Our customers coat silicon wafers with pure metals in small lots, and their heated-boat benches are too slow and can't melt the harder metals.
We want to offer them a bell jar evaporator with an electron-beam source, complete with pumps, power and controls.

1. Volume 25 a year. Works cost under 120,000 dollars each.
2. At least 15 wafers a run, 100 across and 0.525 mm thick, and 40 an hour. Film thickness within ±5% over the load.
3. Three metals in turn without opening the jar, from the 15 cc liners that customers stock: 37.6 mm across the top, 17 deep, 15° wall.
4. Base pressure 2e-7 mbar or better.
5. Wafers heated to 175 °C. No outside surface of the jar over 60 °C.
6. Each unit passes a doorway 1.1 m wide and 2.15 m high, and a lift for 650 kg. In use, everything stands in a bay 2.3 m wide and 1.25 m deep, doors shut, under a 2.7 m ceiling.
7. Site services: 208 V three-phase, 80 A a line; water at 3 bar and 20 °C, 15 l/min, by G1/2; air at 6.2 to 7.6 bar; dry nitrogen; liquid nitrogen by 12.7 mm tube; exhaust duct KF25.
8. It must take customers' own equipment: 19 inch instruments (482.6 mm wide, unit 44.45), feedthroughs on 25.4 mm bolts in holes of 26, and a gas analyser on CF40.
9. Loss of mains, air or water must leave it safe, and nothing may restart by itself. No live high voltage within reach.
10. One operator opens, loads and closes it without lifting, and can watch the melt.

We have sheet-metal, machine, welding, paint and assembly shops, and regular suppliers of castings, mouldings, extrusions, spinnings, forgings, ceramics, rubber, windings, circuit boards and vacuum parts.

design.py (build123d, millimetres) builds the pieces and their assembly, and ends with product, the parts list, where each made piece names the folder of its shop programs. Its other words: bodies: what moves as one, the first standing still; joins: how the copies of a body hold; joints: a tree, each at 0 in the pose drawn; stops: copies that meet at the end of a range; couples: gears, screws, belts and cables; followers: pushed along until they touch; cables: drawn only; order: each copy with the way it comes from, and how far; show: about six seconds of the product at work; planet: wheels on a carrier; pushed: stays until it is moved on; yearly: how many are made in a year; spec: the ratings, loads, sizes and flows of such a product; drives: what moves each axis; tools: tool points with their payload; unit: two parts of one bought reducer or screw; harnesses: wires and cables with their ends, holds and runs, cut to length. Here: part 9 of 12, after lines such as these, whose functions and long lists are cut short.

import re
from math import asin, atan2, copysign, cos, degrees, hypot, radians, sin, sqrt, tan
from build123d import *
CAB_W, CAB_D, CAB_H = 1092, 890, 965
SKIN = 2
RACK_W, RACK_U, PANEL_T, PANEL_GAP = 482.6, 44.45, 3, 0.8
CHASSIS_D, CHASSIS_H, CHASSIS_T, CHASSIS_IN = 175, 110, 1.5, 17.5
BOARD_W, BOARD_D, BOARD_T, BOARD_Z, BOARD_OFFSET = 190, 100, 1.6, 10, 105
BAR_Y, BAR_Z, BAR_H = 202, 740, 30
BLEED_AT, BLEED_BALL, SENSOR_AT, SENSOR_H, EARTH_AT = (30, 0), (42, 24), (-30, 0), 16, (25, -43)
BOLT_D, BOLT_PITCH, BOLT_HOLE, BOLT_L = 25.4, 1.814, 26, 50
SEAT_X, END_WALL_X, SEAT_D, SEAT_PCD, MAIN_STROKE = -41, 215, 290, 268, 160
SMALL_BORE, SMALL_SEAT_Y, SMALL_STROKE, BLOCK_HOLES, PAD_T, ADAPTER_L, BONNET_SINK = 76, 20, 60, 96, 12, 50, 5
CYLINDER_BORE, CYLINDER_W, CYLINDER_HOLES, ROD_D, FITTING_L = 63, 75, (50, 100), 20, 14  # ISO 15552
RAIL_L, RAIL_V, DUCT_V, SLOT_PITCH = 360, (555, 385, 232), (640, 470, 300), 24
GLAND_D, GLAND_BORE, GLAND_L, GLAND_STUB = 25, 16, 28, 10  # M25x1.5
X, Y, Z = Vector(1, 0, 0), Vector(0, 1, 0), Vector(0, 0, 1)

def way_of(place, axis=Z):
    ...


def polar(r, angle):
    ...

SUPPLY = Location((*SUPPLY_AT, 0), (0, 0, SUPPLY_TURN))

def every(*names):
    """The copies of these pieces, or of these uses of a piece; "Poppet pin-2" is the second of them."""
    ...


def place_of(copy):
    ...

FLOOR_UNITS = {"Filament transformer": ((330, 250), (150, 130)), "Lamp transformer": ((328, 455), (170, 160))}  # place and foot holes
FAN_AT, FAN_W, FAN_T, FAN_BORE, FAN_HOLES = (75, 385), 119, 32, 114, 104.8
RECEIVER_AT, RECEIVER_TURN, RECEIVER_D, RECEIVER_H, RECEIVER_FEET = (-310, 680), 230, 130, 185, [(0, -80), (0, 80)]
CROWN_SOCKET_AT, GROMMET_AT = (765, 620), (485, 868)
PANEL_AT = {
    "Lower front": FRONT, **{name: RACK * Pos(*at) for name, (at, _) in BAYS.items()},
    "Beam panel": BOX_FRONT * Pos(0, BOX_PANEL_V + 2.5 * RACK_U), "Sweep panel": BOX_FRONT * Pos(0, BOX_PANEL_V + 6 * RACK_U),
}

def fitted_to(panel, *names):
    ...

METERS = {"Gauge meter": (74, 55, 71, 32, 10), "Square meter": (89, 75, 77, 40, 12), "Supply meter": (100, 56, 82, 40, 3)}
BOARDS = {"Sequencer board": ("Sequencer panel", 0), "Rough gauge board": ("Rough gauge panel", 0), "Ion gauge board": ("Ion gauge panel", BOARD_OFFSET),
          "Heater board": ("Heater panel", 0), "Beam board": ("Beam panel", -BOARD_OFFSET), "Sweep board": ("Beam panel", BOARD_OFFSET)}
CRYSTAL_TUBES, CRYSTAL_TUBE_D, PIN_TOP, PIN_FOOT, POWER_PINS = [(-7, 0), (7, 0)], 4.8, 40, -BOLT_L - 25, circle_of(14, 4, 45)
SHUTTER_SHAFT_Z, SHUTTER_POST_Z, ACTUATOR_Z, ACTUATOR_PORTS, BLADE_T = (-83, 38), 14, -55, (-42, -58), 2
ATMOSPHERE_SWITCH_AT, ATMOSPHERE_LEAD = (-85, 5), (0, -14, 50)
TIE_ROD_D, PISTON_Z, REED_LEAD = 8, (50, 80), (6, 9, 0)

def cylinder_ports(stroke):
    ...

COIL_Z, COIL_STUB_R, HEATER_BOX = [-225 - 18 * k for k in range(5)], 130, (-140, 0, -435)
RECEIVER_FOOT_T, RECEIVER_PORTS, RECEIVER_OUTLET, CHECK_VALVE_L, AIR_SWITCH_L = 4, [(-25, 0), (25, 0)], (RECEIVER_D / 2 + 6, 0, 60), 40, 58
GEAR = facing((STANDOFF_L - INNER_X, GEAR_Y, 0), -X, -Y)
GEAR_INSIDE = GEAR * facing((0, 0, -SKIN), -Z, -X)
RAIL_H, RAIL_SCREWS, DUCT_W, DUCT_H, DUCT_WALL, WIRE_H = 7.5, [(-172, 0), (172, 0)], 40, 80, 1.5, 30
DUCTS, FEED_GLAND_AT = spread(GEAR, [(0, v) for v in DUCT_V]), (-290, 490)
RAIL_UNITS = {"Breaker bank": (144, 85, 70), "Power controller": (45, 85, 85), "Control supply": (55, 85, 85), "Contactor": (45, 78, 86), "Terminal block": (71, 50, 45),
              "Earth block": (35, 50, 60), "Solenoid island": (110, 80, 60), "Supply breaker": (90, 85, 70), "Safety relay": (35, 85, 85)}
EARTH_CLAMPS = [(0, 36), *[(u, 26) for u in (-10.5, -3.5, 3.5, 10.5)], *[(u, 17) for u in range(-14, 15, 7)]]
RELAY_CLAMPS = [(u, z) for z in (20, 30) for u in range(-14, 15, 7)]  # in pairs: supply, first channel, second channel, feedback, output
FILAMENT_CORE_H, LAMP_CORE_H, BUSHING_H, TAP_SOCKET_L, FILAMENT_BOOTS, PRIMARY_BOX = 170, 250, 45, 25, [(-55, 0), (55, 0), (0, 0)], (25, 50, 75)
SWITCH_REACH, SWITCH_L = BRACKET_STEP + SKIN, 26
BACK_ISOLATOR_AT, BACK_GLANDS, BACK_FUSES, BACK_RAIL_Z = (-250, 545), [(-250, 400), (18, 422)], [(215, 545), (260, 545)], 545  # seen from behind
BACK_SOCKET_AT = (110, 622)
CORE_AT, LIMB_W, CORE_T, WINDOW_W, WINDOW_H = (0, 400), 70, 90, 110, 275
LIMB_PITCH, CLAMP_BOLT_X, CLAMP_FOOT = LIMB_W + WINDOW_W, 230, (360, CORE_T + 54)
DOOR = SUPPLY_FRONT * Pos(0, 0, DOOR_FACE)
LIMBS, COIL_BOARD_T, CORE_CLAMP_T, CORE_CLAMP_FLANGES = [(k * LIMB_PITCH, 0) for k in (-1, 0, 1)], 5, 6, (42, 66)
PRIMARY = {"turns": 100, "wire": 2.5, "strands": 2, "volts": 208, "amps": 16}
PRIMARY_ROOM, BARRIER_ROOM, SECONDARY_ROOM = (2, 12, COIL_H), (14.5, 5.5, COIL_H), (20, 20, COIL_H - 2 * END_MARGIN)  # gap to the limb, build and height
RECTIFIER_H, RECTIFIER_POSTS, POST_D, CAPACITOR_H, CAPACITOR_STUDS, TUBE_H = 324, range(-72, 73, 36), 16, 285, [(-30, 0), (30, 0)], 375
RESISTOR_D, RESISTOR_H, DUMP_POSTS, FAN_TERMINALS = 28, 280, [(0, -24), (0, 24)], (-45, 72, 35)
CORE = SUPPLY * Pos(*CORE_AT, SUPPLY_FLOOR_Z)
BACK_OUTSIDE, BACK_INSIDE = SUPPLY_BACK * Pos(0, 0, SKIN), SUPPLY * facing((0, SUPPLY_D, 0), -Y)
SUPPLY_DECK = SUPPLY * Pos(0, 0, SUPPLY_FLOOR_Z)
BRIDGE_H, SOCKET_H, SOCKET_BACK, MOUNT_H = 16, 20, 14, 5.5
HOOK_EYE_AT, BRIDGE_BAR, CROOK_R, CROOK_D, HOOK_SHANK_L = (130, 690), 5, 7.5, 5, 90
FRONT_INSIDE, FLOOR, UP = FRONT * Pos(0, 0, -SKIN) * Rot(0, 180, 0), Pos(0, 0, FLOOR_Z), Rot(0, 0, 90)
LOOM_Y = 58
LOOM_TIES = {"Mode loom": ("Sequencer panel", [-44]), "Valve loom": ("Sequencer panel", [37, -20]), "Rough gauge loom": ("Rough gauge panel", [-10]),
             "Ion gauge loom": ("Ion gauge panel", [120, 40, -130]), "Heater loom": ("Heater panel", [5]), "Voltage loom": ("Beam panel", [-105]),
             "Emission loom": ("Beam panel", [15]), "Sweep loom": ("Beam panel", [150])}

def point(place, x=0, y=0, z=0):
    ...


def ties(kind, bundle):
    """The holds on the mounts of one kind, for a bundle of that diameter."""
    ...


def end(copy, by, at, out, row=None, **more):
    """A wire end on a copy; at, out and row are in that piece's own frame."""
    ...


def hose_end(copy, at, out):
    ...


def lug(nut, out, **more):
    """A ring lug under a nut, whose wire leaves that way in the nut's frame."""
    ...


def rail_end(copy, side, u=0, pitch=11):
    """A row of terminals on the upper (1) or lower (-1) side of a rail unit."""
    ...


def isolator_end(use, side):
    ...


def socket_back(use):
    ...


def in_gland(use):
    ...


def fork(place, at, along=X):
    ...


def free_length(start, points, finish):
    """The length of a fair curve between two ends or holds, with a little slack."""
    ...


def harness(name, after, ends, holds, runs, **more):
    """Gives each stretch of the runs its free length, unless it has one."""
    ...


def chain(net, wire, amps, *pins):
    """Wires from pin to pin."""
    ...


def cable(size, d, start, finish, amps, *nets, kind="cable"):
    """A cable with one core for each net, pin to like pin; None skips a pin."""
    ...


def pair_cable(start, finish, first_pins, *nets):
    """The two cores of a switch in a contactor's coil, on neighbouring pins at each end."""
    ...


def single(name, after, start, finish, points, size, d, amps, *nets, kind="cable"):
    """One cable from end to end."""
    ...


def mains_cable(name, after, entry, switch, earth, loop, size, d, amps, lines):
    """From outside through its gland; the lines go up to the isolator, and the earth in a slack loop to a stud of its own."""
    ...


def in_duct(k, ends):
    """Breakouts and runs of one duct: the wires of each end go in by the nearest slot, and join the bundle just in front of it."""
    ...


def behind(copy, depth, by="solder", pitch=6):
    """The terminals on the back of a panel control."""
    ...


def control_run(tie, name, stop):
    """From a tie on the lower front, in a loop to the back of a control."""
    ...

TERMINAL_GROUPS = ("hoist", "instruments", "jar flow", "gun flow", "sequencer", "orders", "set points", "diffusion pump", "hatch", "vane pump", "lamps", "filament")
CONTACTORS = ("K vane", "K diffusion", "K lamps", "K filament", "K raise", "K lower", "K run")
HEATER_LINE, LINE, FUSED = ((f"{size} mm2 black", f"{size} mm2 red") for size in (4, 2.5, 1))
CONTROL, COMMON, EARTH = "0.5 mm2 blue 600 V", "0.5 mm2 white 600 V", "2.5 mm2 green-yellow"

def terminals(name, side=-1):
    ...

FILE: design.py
def switchgear_wires():
    """K run feeds all that runs, save the rate controller. Only the key's START place picks it up; it then holds itself until the stop button, the key, low air or loss of the mains drops it."""
    wires = []
    for n, (line, fused) in enumerate(zip(LINE, FUSED), 1):
        for k, (load, amps) in enumerate((("vane pump", 9), ("diffusion pump", 10.6), ("lamps", 10)), 1):
            wire = HEATER_LINE[n - 1] if load == "diffusion pump" else line
            wires += chain(f"Q{k} L{n}", wire, amps, f"Q{k}.{n}", f"switch {k}.{n}")
            wires += chain(f"S{k} L{n}", wire, amps, f"switch {k}.{n + 2}", f"{CONTACTORS[k - 1]} in.{n}")
            phased = (load, n) == ("lamps", 1)
            wires += chain(f"{load.upper()} L{n}", wire, amps, f"{CONTACTORS[k - 1]} out.{n}", "lamp power.1" if phased else f"{load}.{n}")
        wires += chain(f"Q4 L{n}", line, 7, f"Q4.{n}", *[f"fuse {n + k}.1" for k in (0, 2, 4)])
        wires += chain(f"F{n}", fused, 4.2, f"fuse {n}.2", f"K filament in.{n}")
        wires += chain(f"FILAMENT L{n}", fused, 4.2, f"K filament out.{n}", "filament power.1" if n == 1 else "filament.2")
        wires += chain(f"F{n + 2}", fused, 1.6, f"fuse {n + 2}.2", f"K lower in.{n}", f"K raise in.{n}")
        wires += chain(f"F{n + 4}", fused, 1.2, f"fuse {n + 4}.2", f"supply in.{n}", f"instruments.{n}")
    for net, wire, amps, *pins in (
        ("LAMPS PHASED", LINE[0], 10, "lamp power.2", "lamps.1"), ("FILAMENT PHASED", FUSED[0], 4.2, "filament power.2", "filament.1"),
        ("RAISE", FUSED[0], 1.6, "K raise out.1", "hoist.1"), ("LOWER", FUSED[0], 1.6, "K lower out.1", "hoist.2"),
        ("HOIST L2", FUSED[1], 1.6, "K lower out.2", "K raise out.2", "hoist.3"),
        ("PE", "10 mm2 green-yellow", 0, "earth.1", "earth block.1"),
        *[("PE", EARTH, 0, f"earth block.{k}", pin)
          for k, pin in enumerate(("hoist.4", "instruments.3", "supply in.3", "front earth.1", "set points.4", "diffusion pump.3", "vane pump.3", "lamps.3", "filament.3"), 2)],
        ("+24V", CONTROL, 3.7, "supply out.1", "stop.1"), ("+24V", CONTROL, 0.02, "stop.1", "lamp 4.1"), ("NOT STOPPED", CONTROL, 3.7, "stop.2", "key.1"),
        ("KEYED", CONTROL, 3.7, "key.2", "K run in.1"), ("HOLD RUN", CONTROL, 0.2, "key.3", "K run out.2", "gun flow.3"), ("AIR OK", CONTROL, 0.2, "gun flow.4", "K run in.4"),
        ("RUN", CONTROL, 3.5, "K run out.1", "K vane in.4", "sequencer.1"), ("RUN", CONTROL, 0.2, "K run out.1", "K run in.2", "lamp 1.1"), ("RUN", CONTROL, 0.5, "sequencer.1", "jar flow.1", "hatch.3"),
        ("JAR FLOW", CONTROL, 0.3, "jar flow.2", "gun flow.1"), ("WATER OK", CONTROL, 0.3, "gun flow.2", "hatch.1", "lamp 5.1"),
        ("HATCH SHUT", CONTROL, 0.3, "hatch.2", "sequencer.3"), ("DIFFUSION ON", CONTROL, 0.2, "sequencer.4", "K diffusion in.4", "lamp 2.1"),
        ("LAMPS ON", CONTROL, 0.2, "orders.1", "K lamps in.4", "lamp 3.1"), ("GUN ON", CONTROL, 0.2, "orders.2", "K filament in.4", "gun lamp.1"),
        ("UP", CONTROL, 0.2, "orders.3", "K lower out.3"), ("UP FREE", CONTROL, 0.2, "K lower in.3", "K raise in.4"),
        ("DOWN", CONTROL, 0.2, "orders.4", "jar flow.3"), ("JAR HANGS", CONTROL, 0.2, "jar flow.4", "K raise out.3"), ("DOWN FREE", CONTROL, 0.2, "K raise in.3", "K lower in.4"),
        ("LAMP SET", CONTROL, 0.01, "set points.1", "lamp power.3"), ("EMISSION SET", CONTROL, 0.01, "set points.2", "filament power.3"),
        ("SET 0V", COMMON, 0.01, "set points.3", "lamp power.4", "filament power.4"),
        ("0V", COMMON, 3.5, "supply out.2", *[f"{name} out.4" for name in CONTACTORS[::-1]], "sequencer.2"),
        ("0V", COMMON, 0.2, "supply out.2", *[f"lamp {k}.2" for k in range(1, 5)], "gun lamp.2", "lamp 5.2"), ("0V", COMMON, 0.2, "sequencer.2", "hatch.4"),
    ):
        wires += chain(net, wire, amps, *pins)
    return wires


def switchgear_harness():
    """In three ducts, and from their front ends to the controls of the lower front."""
    ends = {
        **{f"Q{k}": rail_end("Breaker bank", 1, 36 * k - 90, 18) for k in range(1, 5)},
        "lamp power": rail_end("Power controller-1", -1), "filament power": rail_end("Power controller-2", -1),
        "supply in": rail_end("Control supply", 1), "supply out": rail_end("Control supply", -1),
        **{f"{name} {word}": rail_end(f"Contactor-{k}", side) for k, name in enumerate(CONTACTORS, 1) for word, side in (("in", 1), ("out", -1))},
        **{name: terminals(name, 1) for name in TERMINAL_GROUPS},
        "earth block": {**rail_end("Earth block", 1), "pins": {str(k): point(place_of("Earth block"), u, RAIL_UNITS["Earth block"][1] / 2, z) for k, (u, z) in enumerate(EARTH_CLAMPS, 1)}},
    }
    holds, runs, mouths = ties("gear", 20) | ties("front", 14), [], []
    for k in (1, 2, 3):
        breakouts, duct_runs = in_duct(k, ends)
        holds, runs, mouths = holds | breakouts, runs + duct_runs, mouths + [list(breakouts)]
    front, rear = ([point(duct, s * (RAIL_L / 2 + 8), 0, WIRE_H) for duct in DUCTS] for s in (1, -1))
    runs += [["earth", rear[2], mouths[2][0]], ["front 1", "front earth"]]
    runs += [{"via": via, "cover": "ties"} for via in (
        [mouths[0][-1], front[0], "gear 1", "gear 2"], [mouths[1][-1], front[1], "gear 2"], ["gear 2", front[2], mouths[2][-1]],
        ["gear 2", "gear 3", "corner", point(FRONT_INSIDE, 428, 400, 25), "front 2", "front 3"], ["corner", "front 1", "front 4", "front 5"])]
    holds["corner"] = fork(GEAR, (400, 355, 13))
    controls_by_tie = {
        "front 2": {f"fuse {k}": behind(f"Fuse holder-{k}", 40) for k in range(1, 5)},
        "front 3": {**{f"switch {k}": behind(f"Circuit breaker-{k}", 45, "spade 6.3", 7.5) for k in (1, 2)}, **{f"lamp {k}": behind(f"Pilot lamp-{k}", 30) for k in (1, 2)}},
        "front 4": {**{f"fuse {k}": behind(f"Fuse holder-{k}", 40) for k in (5, 6)}, "stop": behind("Stop button", 35), "lamp 5": behind("Pilot lamp-5", 30)},
        "front 5": {"switch 3": behind("Circuit breaker-3", 45, "spade 6.3", 7.5), **{f"lamp {k}": behind(f"Pilot lamp-{k}", 30) for k in (3, 4)},
                    "gun lamp": behind("Red pilot lamp", 30), "key": behind("Key switch-1", 35)},
    }
    for tie, listed in controls_by_tie.items():
        ends, runs = ends | listed, runs + [control_run(tie, *item) for item in listed.items()]
    ends |= {"earth": lug("Feed earth nut", X), "front earth": lug("Front earth nut", -X)}
    return harness("Switchgear", "@Lower front", ends, holds, runs, wires=switchgear_wires())


def primary_box(name):
    deep, w, z = PRIMARY_BOX
    return end(name, "screw", (-FLOOR_UNITS[name][1][0] / 2 - 5 - deep / 2, -w / 2, z), -Y, X, pitch=6)


def below(name, u):
    """A point under a group of terminals, and that much toward the front."""
    return list(Vector(terminals(name)["at"]) - 52 * Z - u * Y)


FLOOR_LOADS, TOP_LOADS = TERMINAL_GROUPS[-4:], TERMINAL_GROUPS[:3]
HIGH_VOLTAGE = "silicone cable 20 kV"
CABINET_WIRING = [
    mains_cable("Mains cable", "@switchgear", "Mains gland", "Cabinet isolator", lug("Mains earth nut", -Y, fitted_in_place=True), [(5, -45, -60), (35, -50, -105)], 10, 14.5, 37, ("L1", "L2")),
    harness("Feed", "@switchgear", {"isolator": isolator_end("Cabinet isolator", 1), "busbar": end("Breaker bank", "ferrule", (-RAIL_UNITS["Breaker bank"][0] / 2, -22, 35), -X, Y, pitch=14)},
            {"gland": in_gland("Feed gland")}, [{"via": ["isolator", point(GEAR_INSIDE, 310, 470, 50), "gland", point(GEAR, -255, 505, 66), "busbar"], "cover": "sleeve"}],
            wires=[[f"L{n} IN", f"isolator.{n}", f"busbar.{n}", f"10 mm2 {colour}", 37] for n, colour in enumerate(("black", "red"), 1)]),
    switchgear_harness(),
    harness("Floor", "@Lower front",
            {**{name: terminals(name) for name in FLOOR_LOADS}, "hatch switch": behind("Hatch switch", SWITCH_L, "spade 4.8", 8),
             "filament box": primary_box("Filament transformer"), "lamp box": primary_box("Lamp transformer"), "pump box": end("Vane pump", "screw", (290, -50, 255), -Y, X, pitch=6),
             "fan": end("Cabinet fan", "lead", (FAN_W / 2, -20, FAN_T - 8), X)},
            ties("floor", 16),
            [*[[name, below(name, 14), "floor 1"] for name in FLOOR_LOADS], {"via": [f"floor {k}" for k in range(1, 7)], "cover": "ties"},
             ["floor 4", [135, 120, 240], [145, 80, 345], "hatch switch"], ["floor 4", [205, 175, 160], "filament box"], ["floor 5", "lamp box"], ["floor 6", [215, 535, 240], "pump box"],
              ["floor 5", [178, 330, 135], "fan"]],
            cables=[cable(0.5, 5, "hatch", "hatch switch", 0.3, "WATER OK", "HATCH SHUT"), cable(2.5, 8.5, "vane pump", "pump box", 9, "VANE PUMP L1", "VANE PUMP L2", "PE"),
                    cable(2.5, 8.5, "lamps", "lamp box", 10, "LAMPS PHASED", "LAMPS L2", "PE"), cable(1, 6.3, "filament", "filament box", 4.2, "FILAMENT PHASED", "FILAMENT L2", "PE"),
                    {"kind": "2x0.5 cable", "d": 4.8, "from": "hatch", "to": "fan", "cores": [["RUN", "3", "1", "red", 0.2], ["0V", "4", "2", "black", 0.2]]}]),
    single("Diffusion pump cable", "@Lower front", terminals("diffusion pump"), end("Diffusion pump", "screw", (HEATER_BOX[0] + 16, 25, HEATER_BOX[2]), Y, X, pitch=6),
           [[-460, 458, 150], [-425, 470, 128], [-392, 440, 145]], 2.5, 9, 10.6, "DIFFUSION PUMP L1", "DIFFUSION PUMP L2", "PE", kind="silicone cable"),

    harness("Overhead", "@Lower front",
            {**{name: terminals(name) for name in TOP_LOADS}, "motor": end("Hoist motor", "screw", (-80, 0, -150), -X, Y, pitch=6), "flow switch": end("Flow switch", "screw", (0, 16, 8), Y, Z, pitch=3),
             "controller": end("Rate controller", "C13", (-185, 25, -PANEL_T - CHASSIS_D), -Z, X), "crown": socket_back("Crown socket")},
            ties("top", 12) | ties("rack", 7),
            [*[[name, below(name, -25), point(GEAR, -195, 160, 16), "top 1"] for name in TOP_LOADS], {"via": [f"top {k}" for k in range(1, 9)], "cover": "ties"},
             ["top 3", "rack 1", "rack 2", "controller"], ["top 7", [240, 740, 830], "motor"], ["top 8", [400, 800, 890], "top 9", [452, 790, 650], "crown"],
             ["top 8", [370, 800, 915], [450, GROMMET_AT[1], 915], [*GROMMET_AT, CAB_H], [GROMMET_AT[0], GROMMET_AT[1] - 18, CAB_H + 22], [475, 760, 985], "flow switch"]],
            cables=[cable(1, 7, "hoist", "motor", 1.6, "RAISE", "LOWER", "HOIST L2", "PE"), cable(1, 6.3, "instruments", "controller", 0.5, "F5", "F6", "PE"),
                    cable(0.5, 5, "jar flow", "flow switch", 0.3, "RUN", "JAR FLOW"), pair_cable("jar flow", "crown", (3, 6), "DOWN", "JAR HANGS")]),
    harness("Gun flow lead", "@Lower front", {"switch": end("Gun flow switch", "lead", (0, -20, 22), -Y), "terminals": terminals("gun flow"),
                                              "air switch": end("Air receiver", "lead", (RECEIVER_PORTS[1][0], -14, RECEIVER_H + AIR_SWITCH_L - 8), -Y)}, ties("flow", 5) | ties("flow 4", 9),
            [["switch", "flow 1", "flow 2", "flow 3", [-395, 795, 118], "flow 4", [-440, 580, 125], "terminals"], ["air switch", [-400, 735, 290], [-420, 745, 150], "flow 4"]],
            cables=[cable(0.5, 5, "switch", "terminals", 0.3, "JAR FLOW", "WATER OK"), pair_cable("air switch", "terminals", (1, 3), "HOLD RUN", "AIR OK")]),
    harness("Crystal cable", "@Lower front", {"sensor": end("Crystal sensor", "SMA", (0, -8, -BOLT_L), -Z), "controller": end("Rate controller", "BNC", (120, 45, -PANEL_T - CHASSIS_D), -Z)},
            ties("crystal", 3), [["sensor", [165, 515, 875], "crystal 1", "crystal 2", [-120, 440, 935], "controller"]],
            cables=[{"kind": "coax 50 ohm", "d": 2.8, "from": "sensor", "to": "controller", "amps": 0.01}]),
    single("Lamp cable", "@Lower front", end("Lamp transformer", "screw", (30, 0, LAMP_CORE_H), Z, X, pitch=10), end("Power feedthrough-2", "screw", (0, POWER_PINS[0][1], PIN_FOOT), -Z, -X, pitch=2 * POWER_PINS[0][0]),
           [[358, 500, 408], [356, 572, 465], [345, 580, 640], [300, 540, 830]], 1.5, 6.9, 8.3, "LAMP 1", "LAMP 2"),
    *[harness(f"Filament cable {k}", "@guard",
              {"transformer": end("Filament transformer", "lead", (*FILAMENT_BOOTS[2 - k], FILAMENT_CORE_H + BUSHING_H + 15), Z), "gun": lug(f"Gun lead nut-{k}", Vector(*polar(1, turn)), fitted_in_place=True)},
              {"gland": in_gland(f"Guard gland {k}")}, [["transformer", *points, "gland", "gun"]],
              cables=[cable(25, GLAND_BORE, "transformer", "gun", 70, f"FILAMENT {k}", kind=f"screened {HIGH_VOLTAGE}")])
      for k, turn, points in ((1, -28, [[395, 208, 470], [440, 222, 620], [455, 256, 790]]), (2, 15, [[295, 208, 470], [395, 205, 610], [455, 218, 790]]))],
]


def coil_lead(copy, room, side, x, z):
    """A lead out of the front (-1) or the back (1) of a coil."""
    return end(copy, "lead", (x, side * (CORE_T / 2 + room[0] + room[1]), z), side * Y, X, pitch=12)


def rectifier_post(k, out):
    at = Vector(RECTIFIER_POSTS[k], 0, RECTIFIER_H)
    return end("Rectifier stack", "screw", at if out.Z else at - 12 * Z + out * POST_D / 2, out)


def contactor_poles(k, side, **more):
    return end(f"Supply contactor-{k}", "ferrule", (0, side * 34, 80), Z, X, pitch=18, **more)


def supply_harness():
    """Isolator, breaker, two contactors in series and primary delta; the tube's blower and drive; the earth bonds.

    The safety relay passes HV ON to the coils while both door switches are shut, and won't reset after one switch has stuck or one contactor has welded."""
    ends = {
        "isolator": isolator_end("Supply isolator", 1), "breaker in": rail_end("Supply breaker", 1, 18, 18), "breaker": rail_end("Supply breaker", -1, 18, 18),
        "small breaker": rail_end("Supply breaker", -1, -27, 18), "fan": end("Supply fan", "screw", FAN_TERMINALS, Y, X, pitch=7), "dump": end("Dump relay", "screw", (14, -10, 50), X, Y, pitch=10),
        "line": contactor_poles(1, -1), "load": contactor_poles(2, 1, after="@supply back"),
        **{f"contactor {k}": end(f"Supply contactor-{k}", "ferrule", (36, 0, 45), X, Y, pitch=9) for k in (1, 2)},
        "relay": {**rail_end("Safety relay", -1), "pins": {str(k): point(place_of("Safety relay"), u, -RAIL_UNITS["Safety relay"][1] / 2, z) for k, (u, z) in enumerate(RELAY_CLAMPS, 1)}},
        "terminals": rail_end("Supply terminals", -1, pitch=6), **{f"fuse {k}": behind(f"Tube fuse-{k}", 40) for k in (1, 2)},
        "tube": end("Regulator tube", "screw", (0, 54, 60), Y, X, pitch=10), **{f"door switch {k}": behind(f"Door switch-{k}", SWITCH_L, "spade 4.8", 8) for k in (1, 2)},
        "24 V in": rail_end("Box supply", 1), "24 V out": rail_end("Box supply", -1), "resistor": end("Meter resistor", "screw", (0, -RESISTOR_D / 2, 20), -Y),
        "back": lug("Back earth nut", -X), "floor": lug("Supply floor earth nut", Y), "door": lug("Door earth nut", Y),
        **{f"coil {k}": coil_lead(f"Primary coil-{k}", PRIMARY_ROOM, -1, 0, PRIMARY_ROOM[2] - 6) for k in (1, 2, 3)},
    }
    phases = list(enumerate(("10 mm2 black", "10 mm2 red", "10 mm2 blue"), 1))
    link, delta = ({name: ends.pop(name) for name in names} for names in (("isolator", "breaker in"), ("load", "coil 1", "coil 2", "coil 3")))
    runs = [["small breaker", "supply 1"], ["tube", point(SUPPLY_DECK, -70, 255, 45), "fan"], ["dump", point(SUPPLY_DECK, 288, 605, 38), "supply 7"],
            ["supply 9", point(BACK_INSIDE, 105, 455, 12), "supply 1"], ["24 V out", point(BACK_INSIDE, -50, 478, 45), "terminals"], ["resistor", point(SUPPLY_DECK, 255, 495, 20), "supply 7"],
            {"via": ["24 V in", 290, point(BACK_INSIDE, -25, 620, 30), point(BACK_INSIDE, -50, 560, 40), point(BACK_INSIDE, -80, 485, 45), "supply 2"], "cover": "ties"},
            ["terminals", "supply 2"], *[["supply 2", point(BACK_INSIDE, -u, 510, 70), f"fuse {k}"] for k, (u, _) in enumerate(BACK_FUSES, 1)], ["back", point(BACK_INSIDE, -262, 365, 12), "supply 3"],
            {"via": ["supply 1", point(BACK_INSIDE, -50, 455, 18), point(BACK_INSIDE, -120, 420, 20), "supply 2", point(BACK_INSIDE, -185, 420, 15), point(BACK_INSIDE, -265, 390, 15), "supply 3", "supply 5", "supply 6"], "cover": "ties"},
            {"via": ["breaker", "supply 9", point(BACK_INSIDE, 140, 280, 15), "supply 4", point(SUPPLY_DECK, 296, 670, 35), "supply 7", "supply 8",
                     point(SUPPLY_DECK, 280, 140, 90), point(SUPPLY_DECK, 218, 74, 160), "line"], "cover": "ties"},
            ["supply 6", "floor"], {"via": ["supply 6", point(SUPPLY_DECK, -200, 270, 50), "tube"], "cover": "ties"}, ["post 1", point(DOOR, -285, 330, -65), "door"],
            ["supply 6", point(SUPPLY_DECK, -300, 110, 45), "post 1"], {"via": ["supply 8", point(SUPPLY_DECK, 300, 110, 45), "post 2", point(DOOR, 290, 545, -85), "door switch 1"], "cover": "ties"},
            {"via": ["post 2", point(DOOR, 265, 500, -95), "door switch 2"], "cover": "ties"}, ["relay", point(BACK_INSIDE, 62, 474, 35), point(BACK_INSIDE, 112, 452, 25), "supply 9"],
            {"via": ["supply 8", point(SUPPLY_DECK, 262, 150, 35), "contactor 1"], "cover": "ties"}, ["supply 8", point(SUPPLY_DECK, 255, 235, 40), "contactor 2"]]
    wires = [wire for n, size in phases for wire in chain(f"Q L{n}", size, 27, f"breaker.{n}", f"line.{n}")]
    for n, (line, fused) in enumerate(zip(LINE, FUSED), 1):
        wires += chain(f"SMALL Q L{n}", line, 2.7, f"small breaker.{n}", f"fuse {n}.1") + chain(f"TUBE L{n}", f"{fused} silicone", 2.2, f"24 V in.{n}", f"fuse {n}.2", f"tube.{n}", f"fan.{n}")
    for net, wire, amps, *pins in (
        ("HV ON", CONTROL, 0.8, "terminals.1", "relay.9"), ("DOOR SHUT", CONTROL, 0.8, "terminals.6", "relay.10", "dump.1", "contactor 2.1", "contactor 1.1"),
        ("0V", COMMON, 0.8, "terminals.2", "relay.2", "dump.2", "contactor 2.2", "contactor 1.2"), ("SUPPLY 24V", CONTROL, 0.1, "terminals.9", "relay.1"),
        *[(f"DOOR {k} {way}", CONTROL, 0.03, f"relay.{2 * k + n}", f"door switch {k}.{n}") for k in (1, 2) for n, way in enumerate(("OUT", "BACK"), 1)],
        ("FEEDBACK", CONTROL, 0.03, "relay.7", "contactor 1.3"), ("FIRST OPEN", CONTROL, 0.03, "contactor 1.4", "contactor 2.3"), ("BOTH OPEN", CONTROL, 0.03, "contactor 2.4", "relay.8"),
        ("SUPPLY 24V", CONTROL, 3, "terminals.8", "24 V out.1", "terminals.9"), ("0V", COMMON, 3, "terminals.2", "24 V out.2", "terminals.10"), ("KILOVOLTS", CONTROL, 0.01, "resistor.1", "terminals.7"),
        ("GRID SET", f"{CONTROL} silicone", 0.01, "terminals.3", "tube.4"), ("EMISSION", f"{CONTROL} silicone", 0.01, "terminals.4", "tube.5"),
        ("SET 0V", f"{COMMON} silicone", 0.01, "terminals.5", "tube.6"),
        ("PE", "6 mm2 green-yellow", 0.8, "back.1", "floor.1"), ("PE", f"{EARTH} silicone", 0.8, "24 V in.3", "back.1", "tube.3", "fan.3"), ("PE", f"{EARTH} flex", 0, "floor.1", "door.1"),
        ("PE", EARTH, 0, "floor.1", "terminals.11"),
    ):
        wires += chain(net, wire, amps, *pins)
    return [
        harness("Supply link", "@supply back", link, {}, [["isolator", point(BACK_INSIDE, 190, 645, 40), "breaker in"]],
                wires=[wire for n, size in phases for wire in chain(f"SUPPLY L{n} IN", size, 29, f"isolator.{n}", f"breaker in.{n}")]),
        harness("Supply", "@supply back", ends, ties("supply", 10) | ties("post", 4), runs, wires=wires),
        harness("Contactor link", "@supply back", {"first": contactor_poles(1, 1), "second": contactor_poles(2, -1)}, {}, [["first", point(place_of("Supply contactor-1"), 0, 52, 135), "second"]],
                wires=[wire for n, size in phases for wire in chain(f"BETWEEN L{n}", f"{size} flex", 27, f"first.{n}", f"second.{n}")]),
        harness("Primary delta", "@secondary 3", delta, {"fork": fork(SUPPLY_DECK, (140, 205, 200), Z - X / 2)},
                [["load", "fork"], *[["fork", point(CORE, 0.8 * x + 20, -165, 315), f"coil {n}"] for n, (x, _) in enumerate(LIMBS, 1)]],
                wires=[wire for n, size in phases for wire in chain(f"PRIMARY {n}", size.replace("10", "6"), PRIMARY["amps"], f"coil {n}.1", f"load.{n}", f"coil {n % 3 + 1}.2")]),
    ]


def secondary_lead(k, x, z):
    return coil_lead(f"Secondary coil-{k}", SECONDARY_ROOM, 1, x, z)


def dump_post(k):
    return end("Dump relay", "screw", (-POST_D / 2, DUMP_POSTS[k][1], CAPACITOR_H), -X)


# High-voltage leads, each standing free in the air: its ends and the points between them
HV_LEADS = {
    **{f"Phase {k}": (secondary_lead(k, 0, 145), rectifier_post(k - 1, -Y)) for k in (1, 2, 3)},
    **{f"Star {k}": (secondary_lead(k, 20, 25), secondary_lead(k + 1, -20, 25), point(CORE, (k - 1.5) * LIMB_PITCH, 145, 155)) for k in (1, 2)},
    "Filter plus": (rectifier_post(3, Z), lug("Capacitor nut-2", -Y), point(SUPPLY_DECK, 0, 600, 400), point(SUPPLY_DECK, 130, 570, 330)),
    "Filter minus": (rectifier_post(4, X), lug("Capacitor nut-1", -X)),
    "Meter": (rectifier_post(4, Z), end("Meter resistor", "screw", (0, 0, RESISTOR_H), Z), point(SUPPLY_DECK, 50, 625, 410), point(SUPPLY_DECK, 195, 565, 375)),
    "Anode": (rectifier_post(3, -Y), end("Regulator tube", "screw", (0, 14, TUBE_H - 10), Y), point(SUPPLY_DECK, -62, 545, 410), point(SUPPLY_DECK, -85, 400, 490), point(SUPPLY_DECK, -110, 255, 430)),
    "Dump minus": (end("Filter capacitor", "ring M6", (*CAPACITOR_STUDS[0], CAPACITOR_H), Y, Z), dump_post(1), point(SUPPLY_DECK, 150, 685, 290)),
    "Dump plus": (end("Filter capacitor", "ring M6", (*CAPACITOR_STUDS[1], CAPACITOR_H), X, Z), dump_post(0)),
}
SUPPLY_WIRING = [
    mains_cable("Supply mains cable", "@supply back", "Supply mains gland", "Supply isolator", lug("Supply mains earth nut", -Y, fitted_in_place=True), [(10, -45, -55), (45, -85, -25)],
                10, 16, 29, ("SUPPLY L1", "SUPPLY L2", "SUPPLY L3")),
    *supply_harness(),
    harness("Hook lead", "Earthing hook-1", {"hook": end("Earthing hook", "lead", (0, -CROOK_D / 2, 8 - HOOK_SHANK_L), -Y), "stud": lug("Hook earth nut", Y)}, {},
            [["hook", point(SUPPLY, 335, 260, 520), point(SUPPLY, 328, 350, 220), "stud"]], wires=chain("PE", "6 mm2 green-yellow flex", 0, "hook.1", "stud.1")),
    *[single(f"{name} lead", "@supply back", start, finish, points, 0.75, 6, 0.8, name.upper(), kind=HIGH_VOLTAGE) for name, (start, finish, *points) in HV_LEADS.items()],
    harness("Gun cable", "@supply",
            {"rectifier": rectifier_post(4, Y), "supply earth": lug("Output earth nut", X, fitted_in_place=True),
             "centre tap": end("Filament transformer", "screw", (0, TAP_SOCKET_L, FILAMENT_CORE_H + BUSHING_H), Y), "baseplate": lug("Baseplate earth nut", -Y, fitted_in_place=True)},
            {"out": in_gland("Output gland"), "in": in_gland("Gun cable gland")} | ties("gun", 10) | ties("return", 5),
            [["rectifier", "out"], ["supply earth", point(BACK_INSIDE, -45, 410, 40), "out"],
             {"via": ["out", point(SUPPLY, -30, 850, 330), point(SUPPLY, -130, 850, 50), point(SUPPLY, -330, 810, 20), [630, 785, 110], "in"], "cover": "sleeve"},
             ["in", [455, 742, 145], [440, 690, 122], "gun 1", "gun 2", [440, 410, 200], [370, 350, 310], "centre tap"], ["in", [470, 780, 200], "return 1", "return 2", "return 3", "return 4", [465, 540, 918], "baseplate"]],
            wires=chain("PE", "6 mm2 green-yellow", 0.8, "supply earth.1", "baseplate.1"),
            cables=[cable(2.5, 10.3, "rectifier", "centre tap", 0.8, "CATHODE", kind="screened coax 20 kV")]),
]

# ---------------------------------------------------------------- instrument wiring

# The nets on the pins of each control, in the order of its panel's layout. A changeover switch and a potentiometer have their common pin in the middle;
# a push button has its lamp on the first two pins, and a contact on the next two, which breaks where it leads to a HOLD.
LOOMS = {
    "Mode loom": ("Sequencer board", "J1", -65, {
        "Selector switch": ["LOGIC, ASK ROUGH, OFF, MANUAL, AUTOMATIC, STANDBY, ASK VACUUM, ASK VENT"],
        "Legend lamp": [f"{net}, 0V" for net in ("ROUGH OPEN", "OFF", "MANUAL", "VENT VALVE", "MAIN OPEN", "STANDBY", "AUTOMATIC")]}),
    "Valve loom": ("Sequencer board", "J2", 60, {
        "Key switch": ["KEY START, AUTOMATIC, KEY VENT"],
        "Hoist switch": ["DOWN, LOGIC, ASK UP"], "Rocker switch": ["MANUAL, HAND ROUGH", "HAND FORE, FORE 2", "MANUAL, HAND MAIN", "MANUAL, HAND VENT"]}),
    "Rough gauge loom": ("Rough gauge board", "J1", -32, {
        "Legend lamp": ["CROSSOVER, 0V"], "Rocker switch": ["JAR METER, METER, FORE METER"], "Potentiometer": ["0V, SET POINT, SET TOP"], "Square meter": ["METER, 0V"]}),
    "Ion gauge loom": ("Ion gauge board", "J1", 45, {
        "Push button": ["LIT, 0V, HOLD, LIT", "HOLD, 0V, DIFFUSION ON, HOLD", "JAR GAUGE, 0V, JAR HOLD, JAR GAUGE", "TRAP GAUGE, 0V, +24V, JAR HOLD"],
        "Gauge meter": ["EMISSION METER, 0V", "PRESSURE METER, 0V"], "Potentiometer": ["0V, GRID CURRENT, +5V", "0V, SET POINT, +5V"]}),
    "Heater loom": ("Heater board", "J1", -25, {
        "Potentiometer": ["0V, SET POINT, SET TOP"], "Legend lamp": ["LAMPS ON, 0V"], "Toggle switch": ["TURN, +24V, HEAT"], "Panel fuse": ["RUN, +24V", "RUN, MOTOR"]}),
    "Voltage loom": ("Beam board", "J1", -45, {
        "Push button": [*[f"{net}, 0V" for net in ("+24V", "WATER", "VACUUM", "KEY ON", "READY")], "TRIPPED, 0V, +24V, TRIP HOLD", "", "", "", "HV OFF, 0V, READY, HV HOLD"],
        "Red push button": ["DOOR SHUT, 0V, HV HOLD, HV ON"], "Supply meter": ["0V, KV METER"], "Key switch": ["VACUUM, KEY ON"],
        "Toggle switch": ["+10V, KV TOP"], "Potentiometer": ["0V, KV SET, KV TOP"]}),
    "Emission loom": ("Beam board", "J2", 55, {
        "Push button": [*[""] * 6, "LOCAL, 0V, +24V, AUTO HOLD", "AUTO, 0V, AUTO HOLD, AUTO", "SWEEP ON, 0V", "", "GUN OFF, 0V, GUN FEED, GUN HOLD"],
        "Red push button": ["", "GUN LIT, 0V, GUN HOLD, GUN LIT"], "Supply meter": ["", "METER, 0V"], "Toggle switch": ["", "EMISSION METER, METER, FILAMENT METER"],
        "Potentiometer": ["", "0V, FILAMENT LIMIT, REGULATOR", "0V, HAND SET, +10V"]}),
    "Sweep loom": ("Sweep board", "J1", 20, {
        "Toggle switch": ["CONTROL, SWEEP ON"], "Panel lamp": ["SWEEP ON, 0V"], "Potentiometer": ["MIDDLE, X SET, X WAVE", "MIDDLE, Y SET, Y WAVE"], "Supply meter": ["SWEEP METER, 0V"]}),
}
CONTROL_DEPTH = {"Selector switch": 25, "Potentiometer": 19, "Toggle switch": 23, "Key switch": 35, "Rocker switch": 28, "Hoist switch": 28, "Legend lamp": 25, "Panel lamp": 30,
                 "Panel fuse": 40, "Push button": 32, "Red push button": 32, **dict.fromkeys(METERS, 35)}
LOOM_REACH, PLUG_AT = 55, {"KK": (-44, 8, Z), "Micro-Fit": (BOARD_D / 2, 4, Y), "solder": (46, 0, Y)}  # depth on the board, height, way out
HOOK_UP, FEED_WIRE, PANEL_ONLY = "AWG24", "AWG20", ("STANDBY", "METER", "KV TOP")
CORE_COLOURS = ("white", "brown", "green", "yellow", "grey", "pink", "blue", "red", "black", "violet", "orange", "turquoise")

# The nets between two units, in the order of their pins
SWEEP_NETS = "SWEEP X1, SWEEP X2, SWEEP Y1, SWEEP Y2"
BEAM_NETS = "0V, GUN READY, BEAM PERMIT, GUN ON, RATE SET, EMISSION SET, SET 0V"
SUPPLY_NETS, BOX_POWER = "HV ON, 0V, GRID SET, EMISSION, SET 0V, DOOR SHUT, KILOVOLTS, SUPPLY 24V", "SUPPLY 24V, 0V"
ROUGH_NETS, ION_NETS, HEATER_NETS = "RUN, 0V, CROSSOVER, FORELINE OK, AT AIR", "RUN, 0V, DIFFUSION ON, MAIN OPEN, HIGH VACUUM", "RUN, 0V, CROSSOVER, LAMPS ON, LAMP SET, SET 0V"
ISLAND_NETS, RATE_NETS = "ROUGHING VALVE, FORELINE VALVE, MAIN VALVE, SHUTTER, 0V", "LOGIC, SHUTTER, RATE SET, SET 0V"
TERMINAL_NETS = {"sequencer": "RUN, 0V, GUN READY, DIFFUSION ON", "orders": "LAMPS ON, GUN ON, UP, DOWN", "set points": "LAMP SET, EMISSION SET, SET 0V"}
REED_NETS = {"Roughing reed-1": "LOGIC, ROUGH SHUT", "Roughing reed-2": "LOGIC, ROUGH OPEN", "Foreline reed-1": "ROUGH 1, ROUGH 2",
             "Foreline reed-2": "MAIN 3, MAIN VALVE", "Main reed-1": "LOGIC, MAIN SHUT", "Main reed-2": "LOGIC, MAIN OPEN"}
ATMOSPHERE_NETS = "UP 1, UP"
TUBE_NETS = {tube: f"{tube} HEATER+, {tube} HEATER-, {tube} TC+, {tube} TC-" for tube in ("JAR", "FORE")}
ION_TUBE_NETS = {tube: f"+24V, {tube} FILAMENT, GRID, 0V" for tube in ("TRAP", "JAR")}
# Sockets along the rear edge of each board: place and nets
REAR_SOCKETS = {
    "Sequencer board": {"J3": (-76, *TERMINAL_NETS.values()), "J4": (-54, RATE_NETS), "J5": (-6, BEAM_NETS), "J6": (17, ISLAND_NETS, "VENT VALVE, 0V, LOGIC, 0V"),
                        "J7": (43, *REED_NETS.values(), ATMOSPHERE_NETS), "J8": (74, ROUGH_NETS, ION_NETS, HEATER_NETS)},
    "Rough gauge board": {"J2": (-70, ROUGH_NETS), "J3": (-45, *TUBE_NETS.values())},
    "Ion gauge board": {"J2": (-45, ION_NETS), "J3": (20, *ION_TUBE_NETS.values()), "J4": (42, "TRAP COLLECTOR"), "J5": (62, "JAR COLLECTOR")},
    "Heater board": {"J2": (40, HEATER_NETS), "J3": (62, "PLANET+, PLANET-, SPARE, TC+, HEAT 1, HEAT 2, SPARE, TC-")},  # six and eight ways, so neither plug fits the other socket
    "Beam board": {"J3": (-60, BEAM_NETS, "SWEEP ON"), "J4": (45, SUPPLY_NETS, "SPARE")},
    "Sweep board": {"J2": (-40, BOX_POWER), "J3": (-72, SWEEP_NETS, "SWEEP ON")},
}


def listed(*lots):
    return [net for lot in lots if lot for net in lot.split(", ")]


def board_sockets(board):
    """Kind, place and nets of each socket: upright headers for the looms in front, the others facing the rear, and pads for a coaxial lead."""
    sockets = {}
    for on, ref, x, wired in LOOMS.values():
        if on == board:
            sockets[ref] = "KK", x, [net for net in dict.fromkeys(listed(*sum(wired.values(), []))) if net not in PANEL_ONLY]
    for ref, (x, *lots) in REAR_SOCKETS[board].items():
        sockets[ref] = "Micro-Fit" if len(listed(*lots)) > 1 else "solder", x, listed(*lots)
    return sockets


def plug(board, ref):
    """A plug on a board, and its nets. Those at the rear go in once the board's panel is in place."""
    kind, x, nets = board_sockets(board)[ref]
    y, height, out = PLUG_AT[kind]
    more = {} if kind == "KK" else {"after": "@" + BOARDS[board][0], "keyed": "labelled"}
    return end(board, kind, (x, y, BOARD_T + height), out, board=f"{board}-1", ref=ref, **more), nets


def colour_of(net, core=None):
    """A cable's cores go by their number, and single wires by their net."""
    if net == "PE":
        return "green-yellow"
    if core is not None:
        return CORE_COLOURS[core]
    return "black" if net == "0V" else "red" if net in ("RUN", "LOGIC", "+24V") else "blue"


def wired_by_nets(name, after, units, holds, runs, links, wires=()):
    """A harness between units, each an end with its nets. A link (from, to, amps, wire size) or (from, to, amps, core size and kind, diameter)
    takes each pin of its second unit to the first free pin of that net on its first."""
    pins, wires, cables = {key: list(nets) for key, (_, nets) in units.items()}, list(wires), []
    for start, finish, amps, kind, *d in links:
        cores = []
        for k, net in enumerate(units[finish][1], 1):
            if net in pins[start]:
                pin = pins[start].index(net)
                pins[start][pin] = None
                cores.append([net, str(pin + 1), str(k), colour_of(net, len(cores)), min(amps, NET_AMPS.get(net, 0.2))])
        if d:
            cables.append({"kind": f"{len(cores)}x{kind}", "d": d[0], "from": start, "to": finish, "cores": cores})
        else:
            wires += [[net, f"{start}.{a}", f"{finish}.{b}", kind.format(colour_of(net, int(a) - 1 if start == "jacket" else None)), load] for net, a, b, _, load in cores]
    return harness(name, after, {key: stop for key, (stop, _) in units.items()}, holds, runs, wires=wires, cables=cables)


def panel_loom(name, panel, risers=(), slack=0):
    """From a header over the loom's ties, and from the nearest tie, or from a riser (u, v) over the first, to each control. Like nets are chained."""
    board, ref, _, wired = LOOMS[name]
    frame, units, holds = PANEL_AT[panel], {"header": plug(board, ref)}, ties(name, 6)
    foot, header = next(iter(holds)), Vector(units["header"][0]["at"])
    side = copysign(1, (header - Vector(holds[foot]["at"])).dot(way_of(frame, X)))
    runs = [["header", list(header + way_of(frame, Vector(side * 6, 18, 14))), foot], *[{"via": list(holds), "cover": "ties"}] * (len(holds) > 1)]
    for k, at in enumerate(risers, 1):
        holds[f"riser {k}"] = fork(frame, (*at, -LOOM_Y), Y)
        runs.append({"via": [f"riser {k - 1}" if k > 1 else foot, f"riser {k}"], "cover": "ties"})
    places = {hold: (frame.inverse() * Pos(*stop["at"])).position for hold, stop in holds.items()}

    def detour(hold, to):
        onward = Y if hold.startswith("riser") else X * (-side if hold == foot else copysign(1, places[hold].X - places[list(holds)[list(holds).index(hold) - 1]].X))
        return abs((to - places[hold]).length - LOOM_REACH) + max(0, (places[hold] - to).dot(onward))

    for kind, lots in wired.items():
        for copy, nets in zip(fitted_to(panel, kind), map(listed, lots)):
            if nets:
                row = Y if kind in ("Rocker switch", "Hoist switch", "Toggle switch") else X
                units[copy] = end(copy, "solder", (0, 0, -CONTROL_DEPTH[kind]), -Z, row, pitch=min(4, 24 / len(nets))), nets
                back = (frame.inverse() * Pos(*units[copy][0]["at"])).position
                hold = min(places, key=lambda hold: detour(hold, back))
                runs.append([hold, round(free_length(holds[hold], [], units[copy][0])) + slack, copy])
    pins = {}
    for key, (_, nets) in sorted(units.items(), key=lambda unit: (Vector(unit[1][0]["at"]) - header).length):
        for k, net in enumerate(nets, 1):
            chained = pins.setdefault(net, [])
            chained.insert(0 if net in nets[: k - 1] else len(chained), f"{key}.{k}")
    wires = [wire for net, ends in pins.items() for wire in chain(net, f"{'AWG22' if net == 'RUN' else HOOK_UP} {colour_of(net)}", 0.8 if net in ("RUN", "MOTOR") else 0.2, *ends)]
    return harness(name, every(board)[0], {key: stop for key, (stop, _) in units.items()}, holds, runs, wires=wires)


NET_AMPS = {**dict.fromkeys(listed("RUN, 0V, +24V, SUPPLY 24V, TRAP FILAMENT, JAR FILAMENT", SWEEP_NETS), 3), "PLANET+": 0.7, "PLANET-": 0.7, "HV ON": 0.6, "PE": 0, "VENT VALVE": 0.35,
            **dict.fromkeys(listed("LAMP SET, EMISSION SET, RATE SET, GRID SET, SET 0V, EMISSION, KILOVOLTS, TC+, TC-, JAR TC+, JAR TC-, FORE TC+, FORE TC-"), 0.01)}
BAR_TIES = {-370: 13, -240: 13, -120: 14, -10: 14, 80: 12, 165: 10, 275: 6, 430: 9}  # place, and diameter of the bundle


def rack_harness():
    """Along the lacing bar: to the switchgear and the solenoids on the left, the valves and gauges behind, and the sockets on the right."""
    feedthrough = place_of("Power feedthrough-1")
    units = {
        **{name: plug("Sequencer board", f"J{k}") for k, name in enumerate(("gear", "rate", "beam", "solenoids", "reeds", "boards"), 3)},
        "rough board": plug("Rough gauge board", "J2"), "tubes": plug("Rough gauge board", "J3"), "ion board": plug("Ion gauge board", "J2"),
        "heater board": plug("Heater board", "J2"), "planetary": plug("Heater board", "J3"),
        **{name: (terminals(name), listed(nets.replace("GUN READY", "HATCH SHUT"))) for name, nets in TERMINAL_NETS.items()},
        "guard switch": (behind("Guard switch", SWITCH_L, "spade 4.8", 8), ["HATCH SHUT", "GUN READY"]),
        "thermocouple": (end("Thermocouple", "lead", (0, 0, -BOLT_L - SENSOR_H), -Z), ["TC+", "TC-"]),
        **{name: (end(name, "lead", REED_LEAD, X), listed(nets)) for name, nets in REED_NETS.items()},
        "atmosphere": (end("Atmosphere switch", "lead", ATMOSPHERE_LEAD, -Y), listed(ATMOSPHERE_NETS)),
        "island": (end("Solenoid island", "screw", (-RAIL_UNITS["Solenoid island"][0] / 2, 0, 25), -X, Y, pitch=4), listed(ISLAND_NETS)),
        "controller": (end("Rate controller", "D-sub 9", (-185, -20, -PANEL_T - CHASSIS_D), -Z, X, after="Rate controller-1"), listed(RATE_NETS)),
        "vent": (end("Vent valve", "lead", (0, -18, -75), -Y), ["VENT VALVE", "0V"]), "pump vent": (end("Pump vent valve", "lead", (0, 0, 58), Z), ["LOGIC", "0V"]),
        "jar tube": (end("Rough gauge", "lead", (0, -16, -68), -Y), listed(TUBE_NETS["JAR"])), "foreline tube": (end("Foreline gauge", "lead", (-16, 0, 58), -X), listed(TUBE_NETS["FORE"])),
        "crown": (socket_back("Crown socket"), listed("PLANET+, PLANET-, PE, HEAT 1, HEAT 2")), "link": (socket_back("Link socket"), listed(SWEEP_NETS, BEAM_NETS)),
        "coil": (end("Power feedthrough-1", "screw", (0, 0, PIN_FOOT), -Z, pins={str(k): point(feedthrough, *at, PIN_FOOT) for k, at in enumerate(POWER_PINS, 1)}), listed(SWEEP_NETS)),
    }
    bar = {f"bar {k}": {"tie": "Lacing bar-1", "at": [x, BAR_Y - (SKIN + d) / 2, BAR_Z], "along": [1, 0, 0]} for k, (x, d) in enumerate(BAR_TIES.items(), 1)}
    left, right, valves = ties("left", 12), ties("right", 12), ties("valves", 12)
    runs = [
        {"via": [*left, [-425, 192, 670], *bar, [456, 190, 720], [478, 200, 650], *reversed(right)], "cover": "ties"}, {"via": ["bar 4", [-62, 192, 722], [-76, 235, 684], [-72, 295, 668], "valves 1", [-66, 420, 652], [-35, 490, 682], "valves 2", "valves 3"], "cover": "ties"},
        *[{"via": [name, below(name, 0), [-444, (480 + terminals(name)["at"][1]) / 2, 128], [-417, 480, 156], "left 1"], "cover": "ties"} for name in TERMINAL_NETS], ["island", "left 2"],
        ["controller", [-427, 250, 808], [-430, 274, 775], [-432, 255, 735], [-432, 210, 704], [-410, 190, 728], "bar 1"], ["ion board", [-175, 192, 700], "bar 3"],
        ["gear", [40, 190, 700], "bar 4"], ["rate", [55, 195, 705], "bar 4"], ["tubes", 135, [62, 210, 785], [30, 196, 755], "bar 4"], ["bar 4", [-52, 188, 700], [-40, 205, 625], [-10, 245, 575], [14, 295, 556], "jar tube"],
        ["rough board", "bar 5"], ["solenoids", [136, 192, 700], "bar 5"], ["reeds", [155, 192, 700], "bar 5"], ["beam", [116, 208, 695], "bar 6"], ["boards", [197, 190, 700], "bar 6"],
        {"via": ["heater board", [375, 180, 655], [300, 176, 650], [220, 180, 655], "boards"], "cover": "ties"}, ["planetary", [400, 190, 700], "bar 8"],
        ["solenoids", [155, 225, 600], "vent"], ["reeds", [225, 232, 675], "cylinder 1"], ["cylinder 1", [250, 300, 715], "Main reed-1"], ["cylinder 1", [260, 305, 712], [400, 288, 712], "Main reed-2"],
        ["cylinder 1", [245, 298, 712], [265, 278, 722], "atmosphere"],
        ["valves 1", [-66, 420, 636], [-34, 470, 644], "foreline tube"], ["valves 2", [-20, 572, 675], [-52, 584, 615], "pump vent"],
        *[["valves 3", [22, 680, 722], [32, units[name][0]["at"][1] - 15, 715], name] for name in list(REED_NETS)[:4]],
        ["right 3", [480, 735, 615], "crown"], ["right 1", [472, 688, 195], "link"],
        ["right 5", [495, 240, 650], "cylinder 2"], ["cylinder 2", [460, 318, 850], [385, 370, 860], "coil"],
        ["cylinder 2", [462, 296, 850], "thermocouple"], ["cylinder 2", [455, 310, 855], [412, 290, 900], "guard switch"],
    ]
    links = [
        *[("gear", name, 3, "0.5 mm2 {} 600 V") for name in ("sequencer", "orders", "guard switch")], ("sequencer", "guard switch", 0.3, "0.5 mm2 {} 600 V"), ("gear", "set points", 0.01, "0.25 screened cable", 4.6),
        ("rate", "controller", 0.05, "0.14 screened cable", 4.3), ("beam", "link", 0.2, "0.14 screened cable", 5), ("link", "coil", 3, "0.75 cable", 6.4),
        ("solenoids", "island", 0.1, "0.25 cable", 4.8), ("solenoids", "vent", 0.35, "0.25 cable", 4), ("solenoids", "pump vent", 0.2, "0.25 cable", 4),
        *[("reeds", name, 0.05, "0.14 cable", 3) for name in (*REED_NETS, "atmosphere")], *[("boards", f"{name} board", amps, FEED_WIRE + " {}") for name, amps in (("rough", 0.3), ("ion", 0.5), ("heater", 1))],
        *[("tubes", name, 0.17, "0.14 screened cable", 4.3) for name in ("jar tube", "foreline tube")], ("planetary", "crown", 0.7, "0.25 cable", 4.8),
        ("planetary", "thermocouple", 0.01, "0.25 screened type K extension cable", 3.6),
    ]
    return wired_by_nets("Rack", "@service panel", units, bar | left | right | valves | ties("cylinder", 6), runs, links, chain("PE", "1.5 mm2 green-yellow", 0, "set points.4", "crown.3"))


def ion_gauge_harness():
    """A power cable and a coaxial collector cable to each tube."""
    units = {"power": plug("Ion gauge board", "J3"), "TRAP input": plug("Ion gauge board", "J4"), "JAR input": plug("Ion gauge board", "J5")}
    for k, (tube, nets) in enumerate(ION_TUBE_NETS.items(), 1):
        units[tube] = end(f"Ion gauge-{k}", "M12 4", (-12, 0, -150), -Z, X), listed(nets)
        units[f"{tube} collector"] = end(f"Ion gauge-{k}", "SMA", (14, 0, -150), -Z), []
    holds = ties("trap", 8) | {"jar": fork(Location(), (-70, 185, 590), Vector(1, -1, -2).normalized())}
    runs = [["power", [-103, 290, 668], "trap"], ["TRAP input", [-96, 290, 668], "trap"], ["trap", [-185, 580, 705], [-205, 735, 760], "TRAP"],
            ["trap", [-188, 580, 712], [-205, 695, 765], "TRAP collector"], ["power", [-105, 205, 635], "jar"], ["JAR input", [-82, 205, 635], "jar"],
            ["jar", [-5, 115, 520], [55, 78, 503], "JAR"], ["jar", [10, 135, 525], [85, 108, 520], "JAR collector"]]
    ion = wired_by_nets("Ion gauges", "@Ion gauge panel", units, holds, runs, [("power", tube, 2.2, "0.5 cable", 5.7) for tube in ION_TUBE_NETS])
    ion["cables"] += [{"kind": "coax 50 ohm", "d": 2.8, "from": f"{tube} input", "to": f"{tube} collector", "amps": 0.01} for tube in ION_TUBE_NETS]
    return ion


def box_cable(name, entry, socket, nets, plugs, holds, *way, wires=()):
    """A screened cable that is gripped in the control box, where its cores go on to both boards, and plugs into a cabinet."""
    inside = {board: plug(board, ref) for board, ref in plugs.items()} | ({"earth": (lug("Box earth nut", -X), ["PE"])} if "PE" in nets else {})
    units = {"plug": (end(socket, "M23 12", (0, 0, SOCKET_H), Z, X, after="@control box", keyed=f"insert coded for the {name.lower()}"), nets),
             "jacket": ({"by": "strip", **fork(place_of(entry), (0, 0, -50), -Z)}, nets), **inside}
    runs = [["jacket", 50 + (GLAND_L - GLAND_STUB) // 2, "gland", *way, "plug"], *[{"via": ["jacket", key], "cover": "ties"} if key in plugs else ["jacket", key] for key in inside]]
    links = [("plug", "jacket", 3, "0.75 screened cable", 13), *[("jacket", key, 3, "0.75 mm2 {}") for key in inside]]
    cord = wired_by_nets(name, "@Beam panel", units, {"gland": in_gland(entry), **{key: {**hold, "after": "@control box"} for key, hold in holds.items()}}, runs, links, wires)
    for board in plugs:
        cord["ends"][board]["fitted_in_place"] = True
    return cord


BOX_NETS = listed(SUPPLY_NETS, BOX_POWER, "PE")
INSTRUMENT_WIRING = [
    *[panel_loom(name, LOOM_TIES[name][0]) for name in list(LOOMS)[:5]],
    panel_loom("Voltage loom", "Beam panel", [(-160, -20), (-160, 35)]), panel_loom("Emission loom", "Beam panel", [(-30, -35)]), panel_loom("Sweep loom", "Sweep panel", slack=20),
    rack_harness(), ion_gauge_harness(),
    box_cable("Link cable", "Link gland", "Link socket", listed(SWEEP_NETS, BEAM_NETS), {"Beam board": "J3", "Sweep board": "J3"}, ties("link", 13),
              point(SUPPLY, -225, 690, 850), point(SUPPLY, -285, 810, 770), "link 1", "link 2", point(SUPPLY, -345, 735, 95), point(SUPPLY, -430, 670, 105),
              wires=chain("SWEEP ON", f"{HOOK_UP} blue", 0.1, "Beam board.8", "Sweep board.5")),
    box_cable("Box cable", "Box gland", "Supply socket", BOX_NETS, {"Beam board": "J4", "Sweep board": "J2"}, {},
              point(SUPPLY, -70, 790, 835), point(SUPPLY, -100, 925, 725)),
    wired_by_nets("Supply socket tail", "@supply back", {"socket": (socket_back("Supply socket"), BOX_NETS),
                                                          "terminals": (rail_end("Supply terminals", 1, pitch=6), BOX_NETS)},
                  {}, [["socket", point(BACK_INSIDE, -BACK_SOCKET_AT[0], 615, 42), "terminals"]], [("socket", "terminals", 3, "0.5 mm2 {} 600 V")]),
]

# Air ports, each with the last tie before it
AIR_PORTS = [(hose_end(copy, (CYLINDER_W / 2 + FITTING_L, 0, z), X), tie)
             for copy, stroke, tie in (("Small cylinder-1", SMALL_STROKE, "air 3"), ("Small cylinder-2", SMALL_STROKE, "air 3"), ("Main cylinder-1", MAIN_STROKE, "air 4")) for z in cylinder_ports(stroke)]
AIR_PORTS += [(hose_end("Shutter actuator-1", (0, 25 + FITTING_L, z), Y), "air 4") for z in ACTUATOR_PORTS]
PORT_HOSE_L = (286, 410, 392, 490, 270, 420, 178, 186)
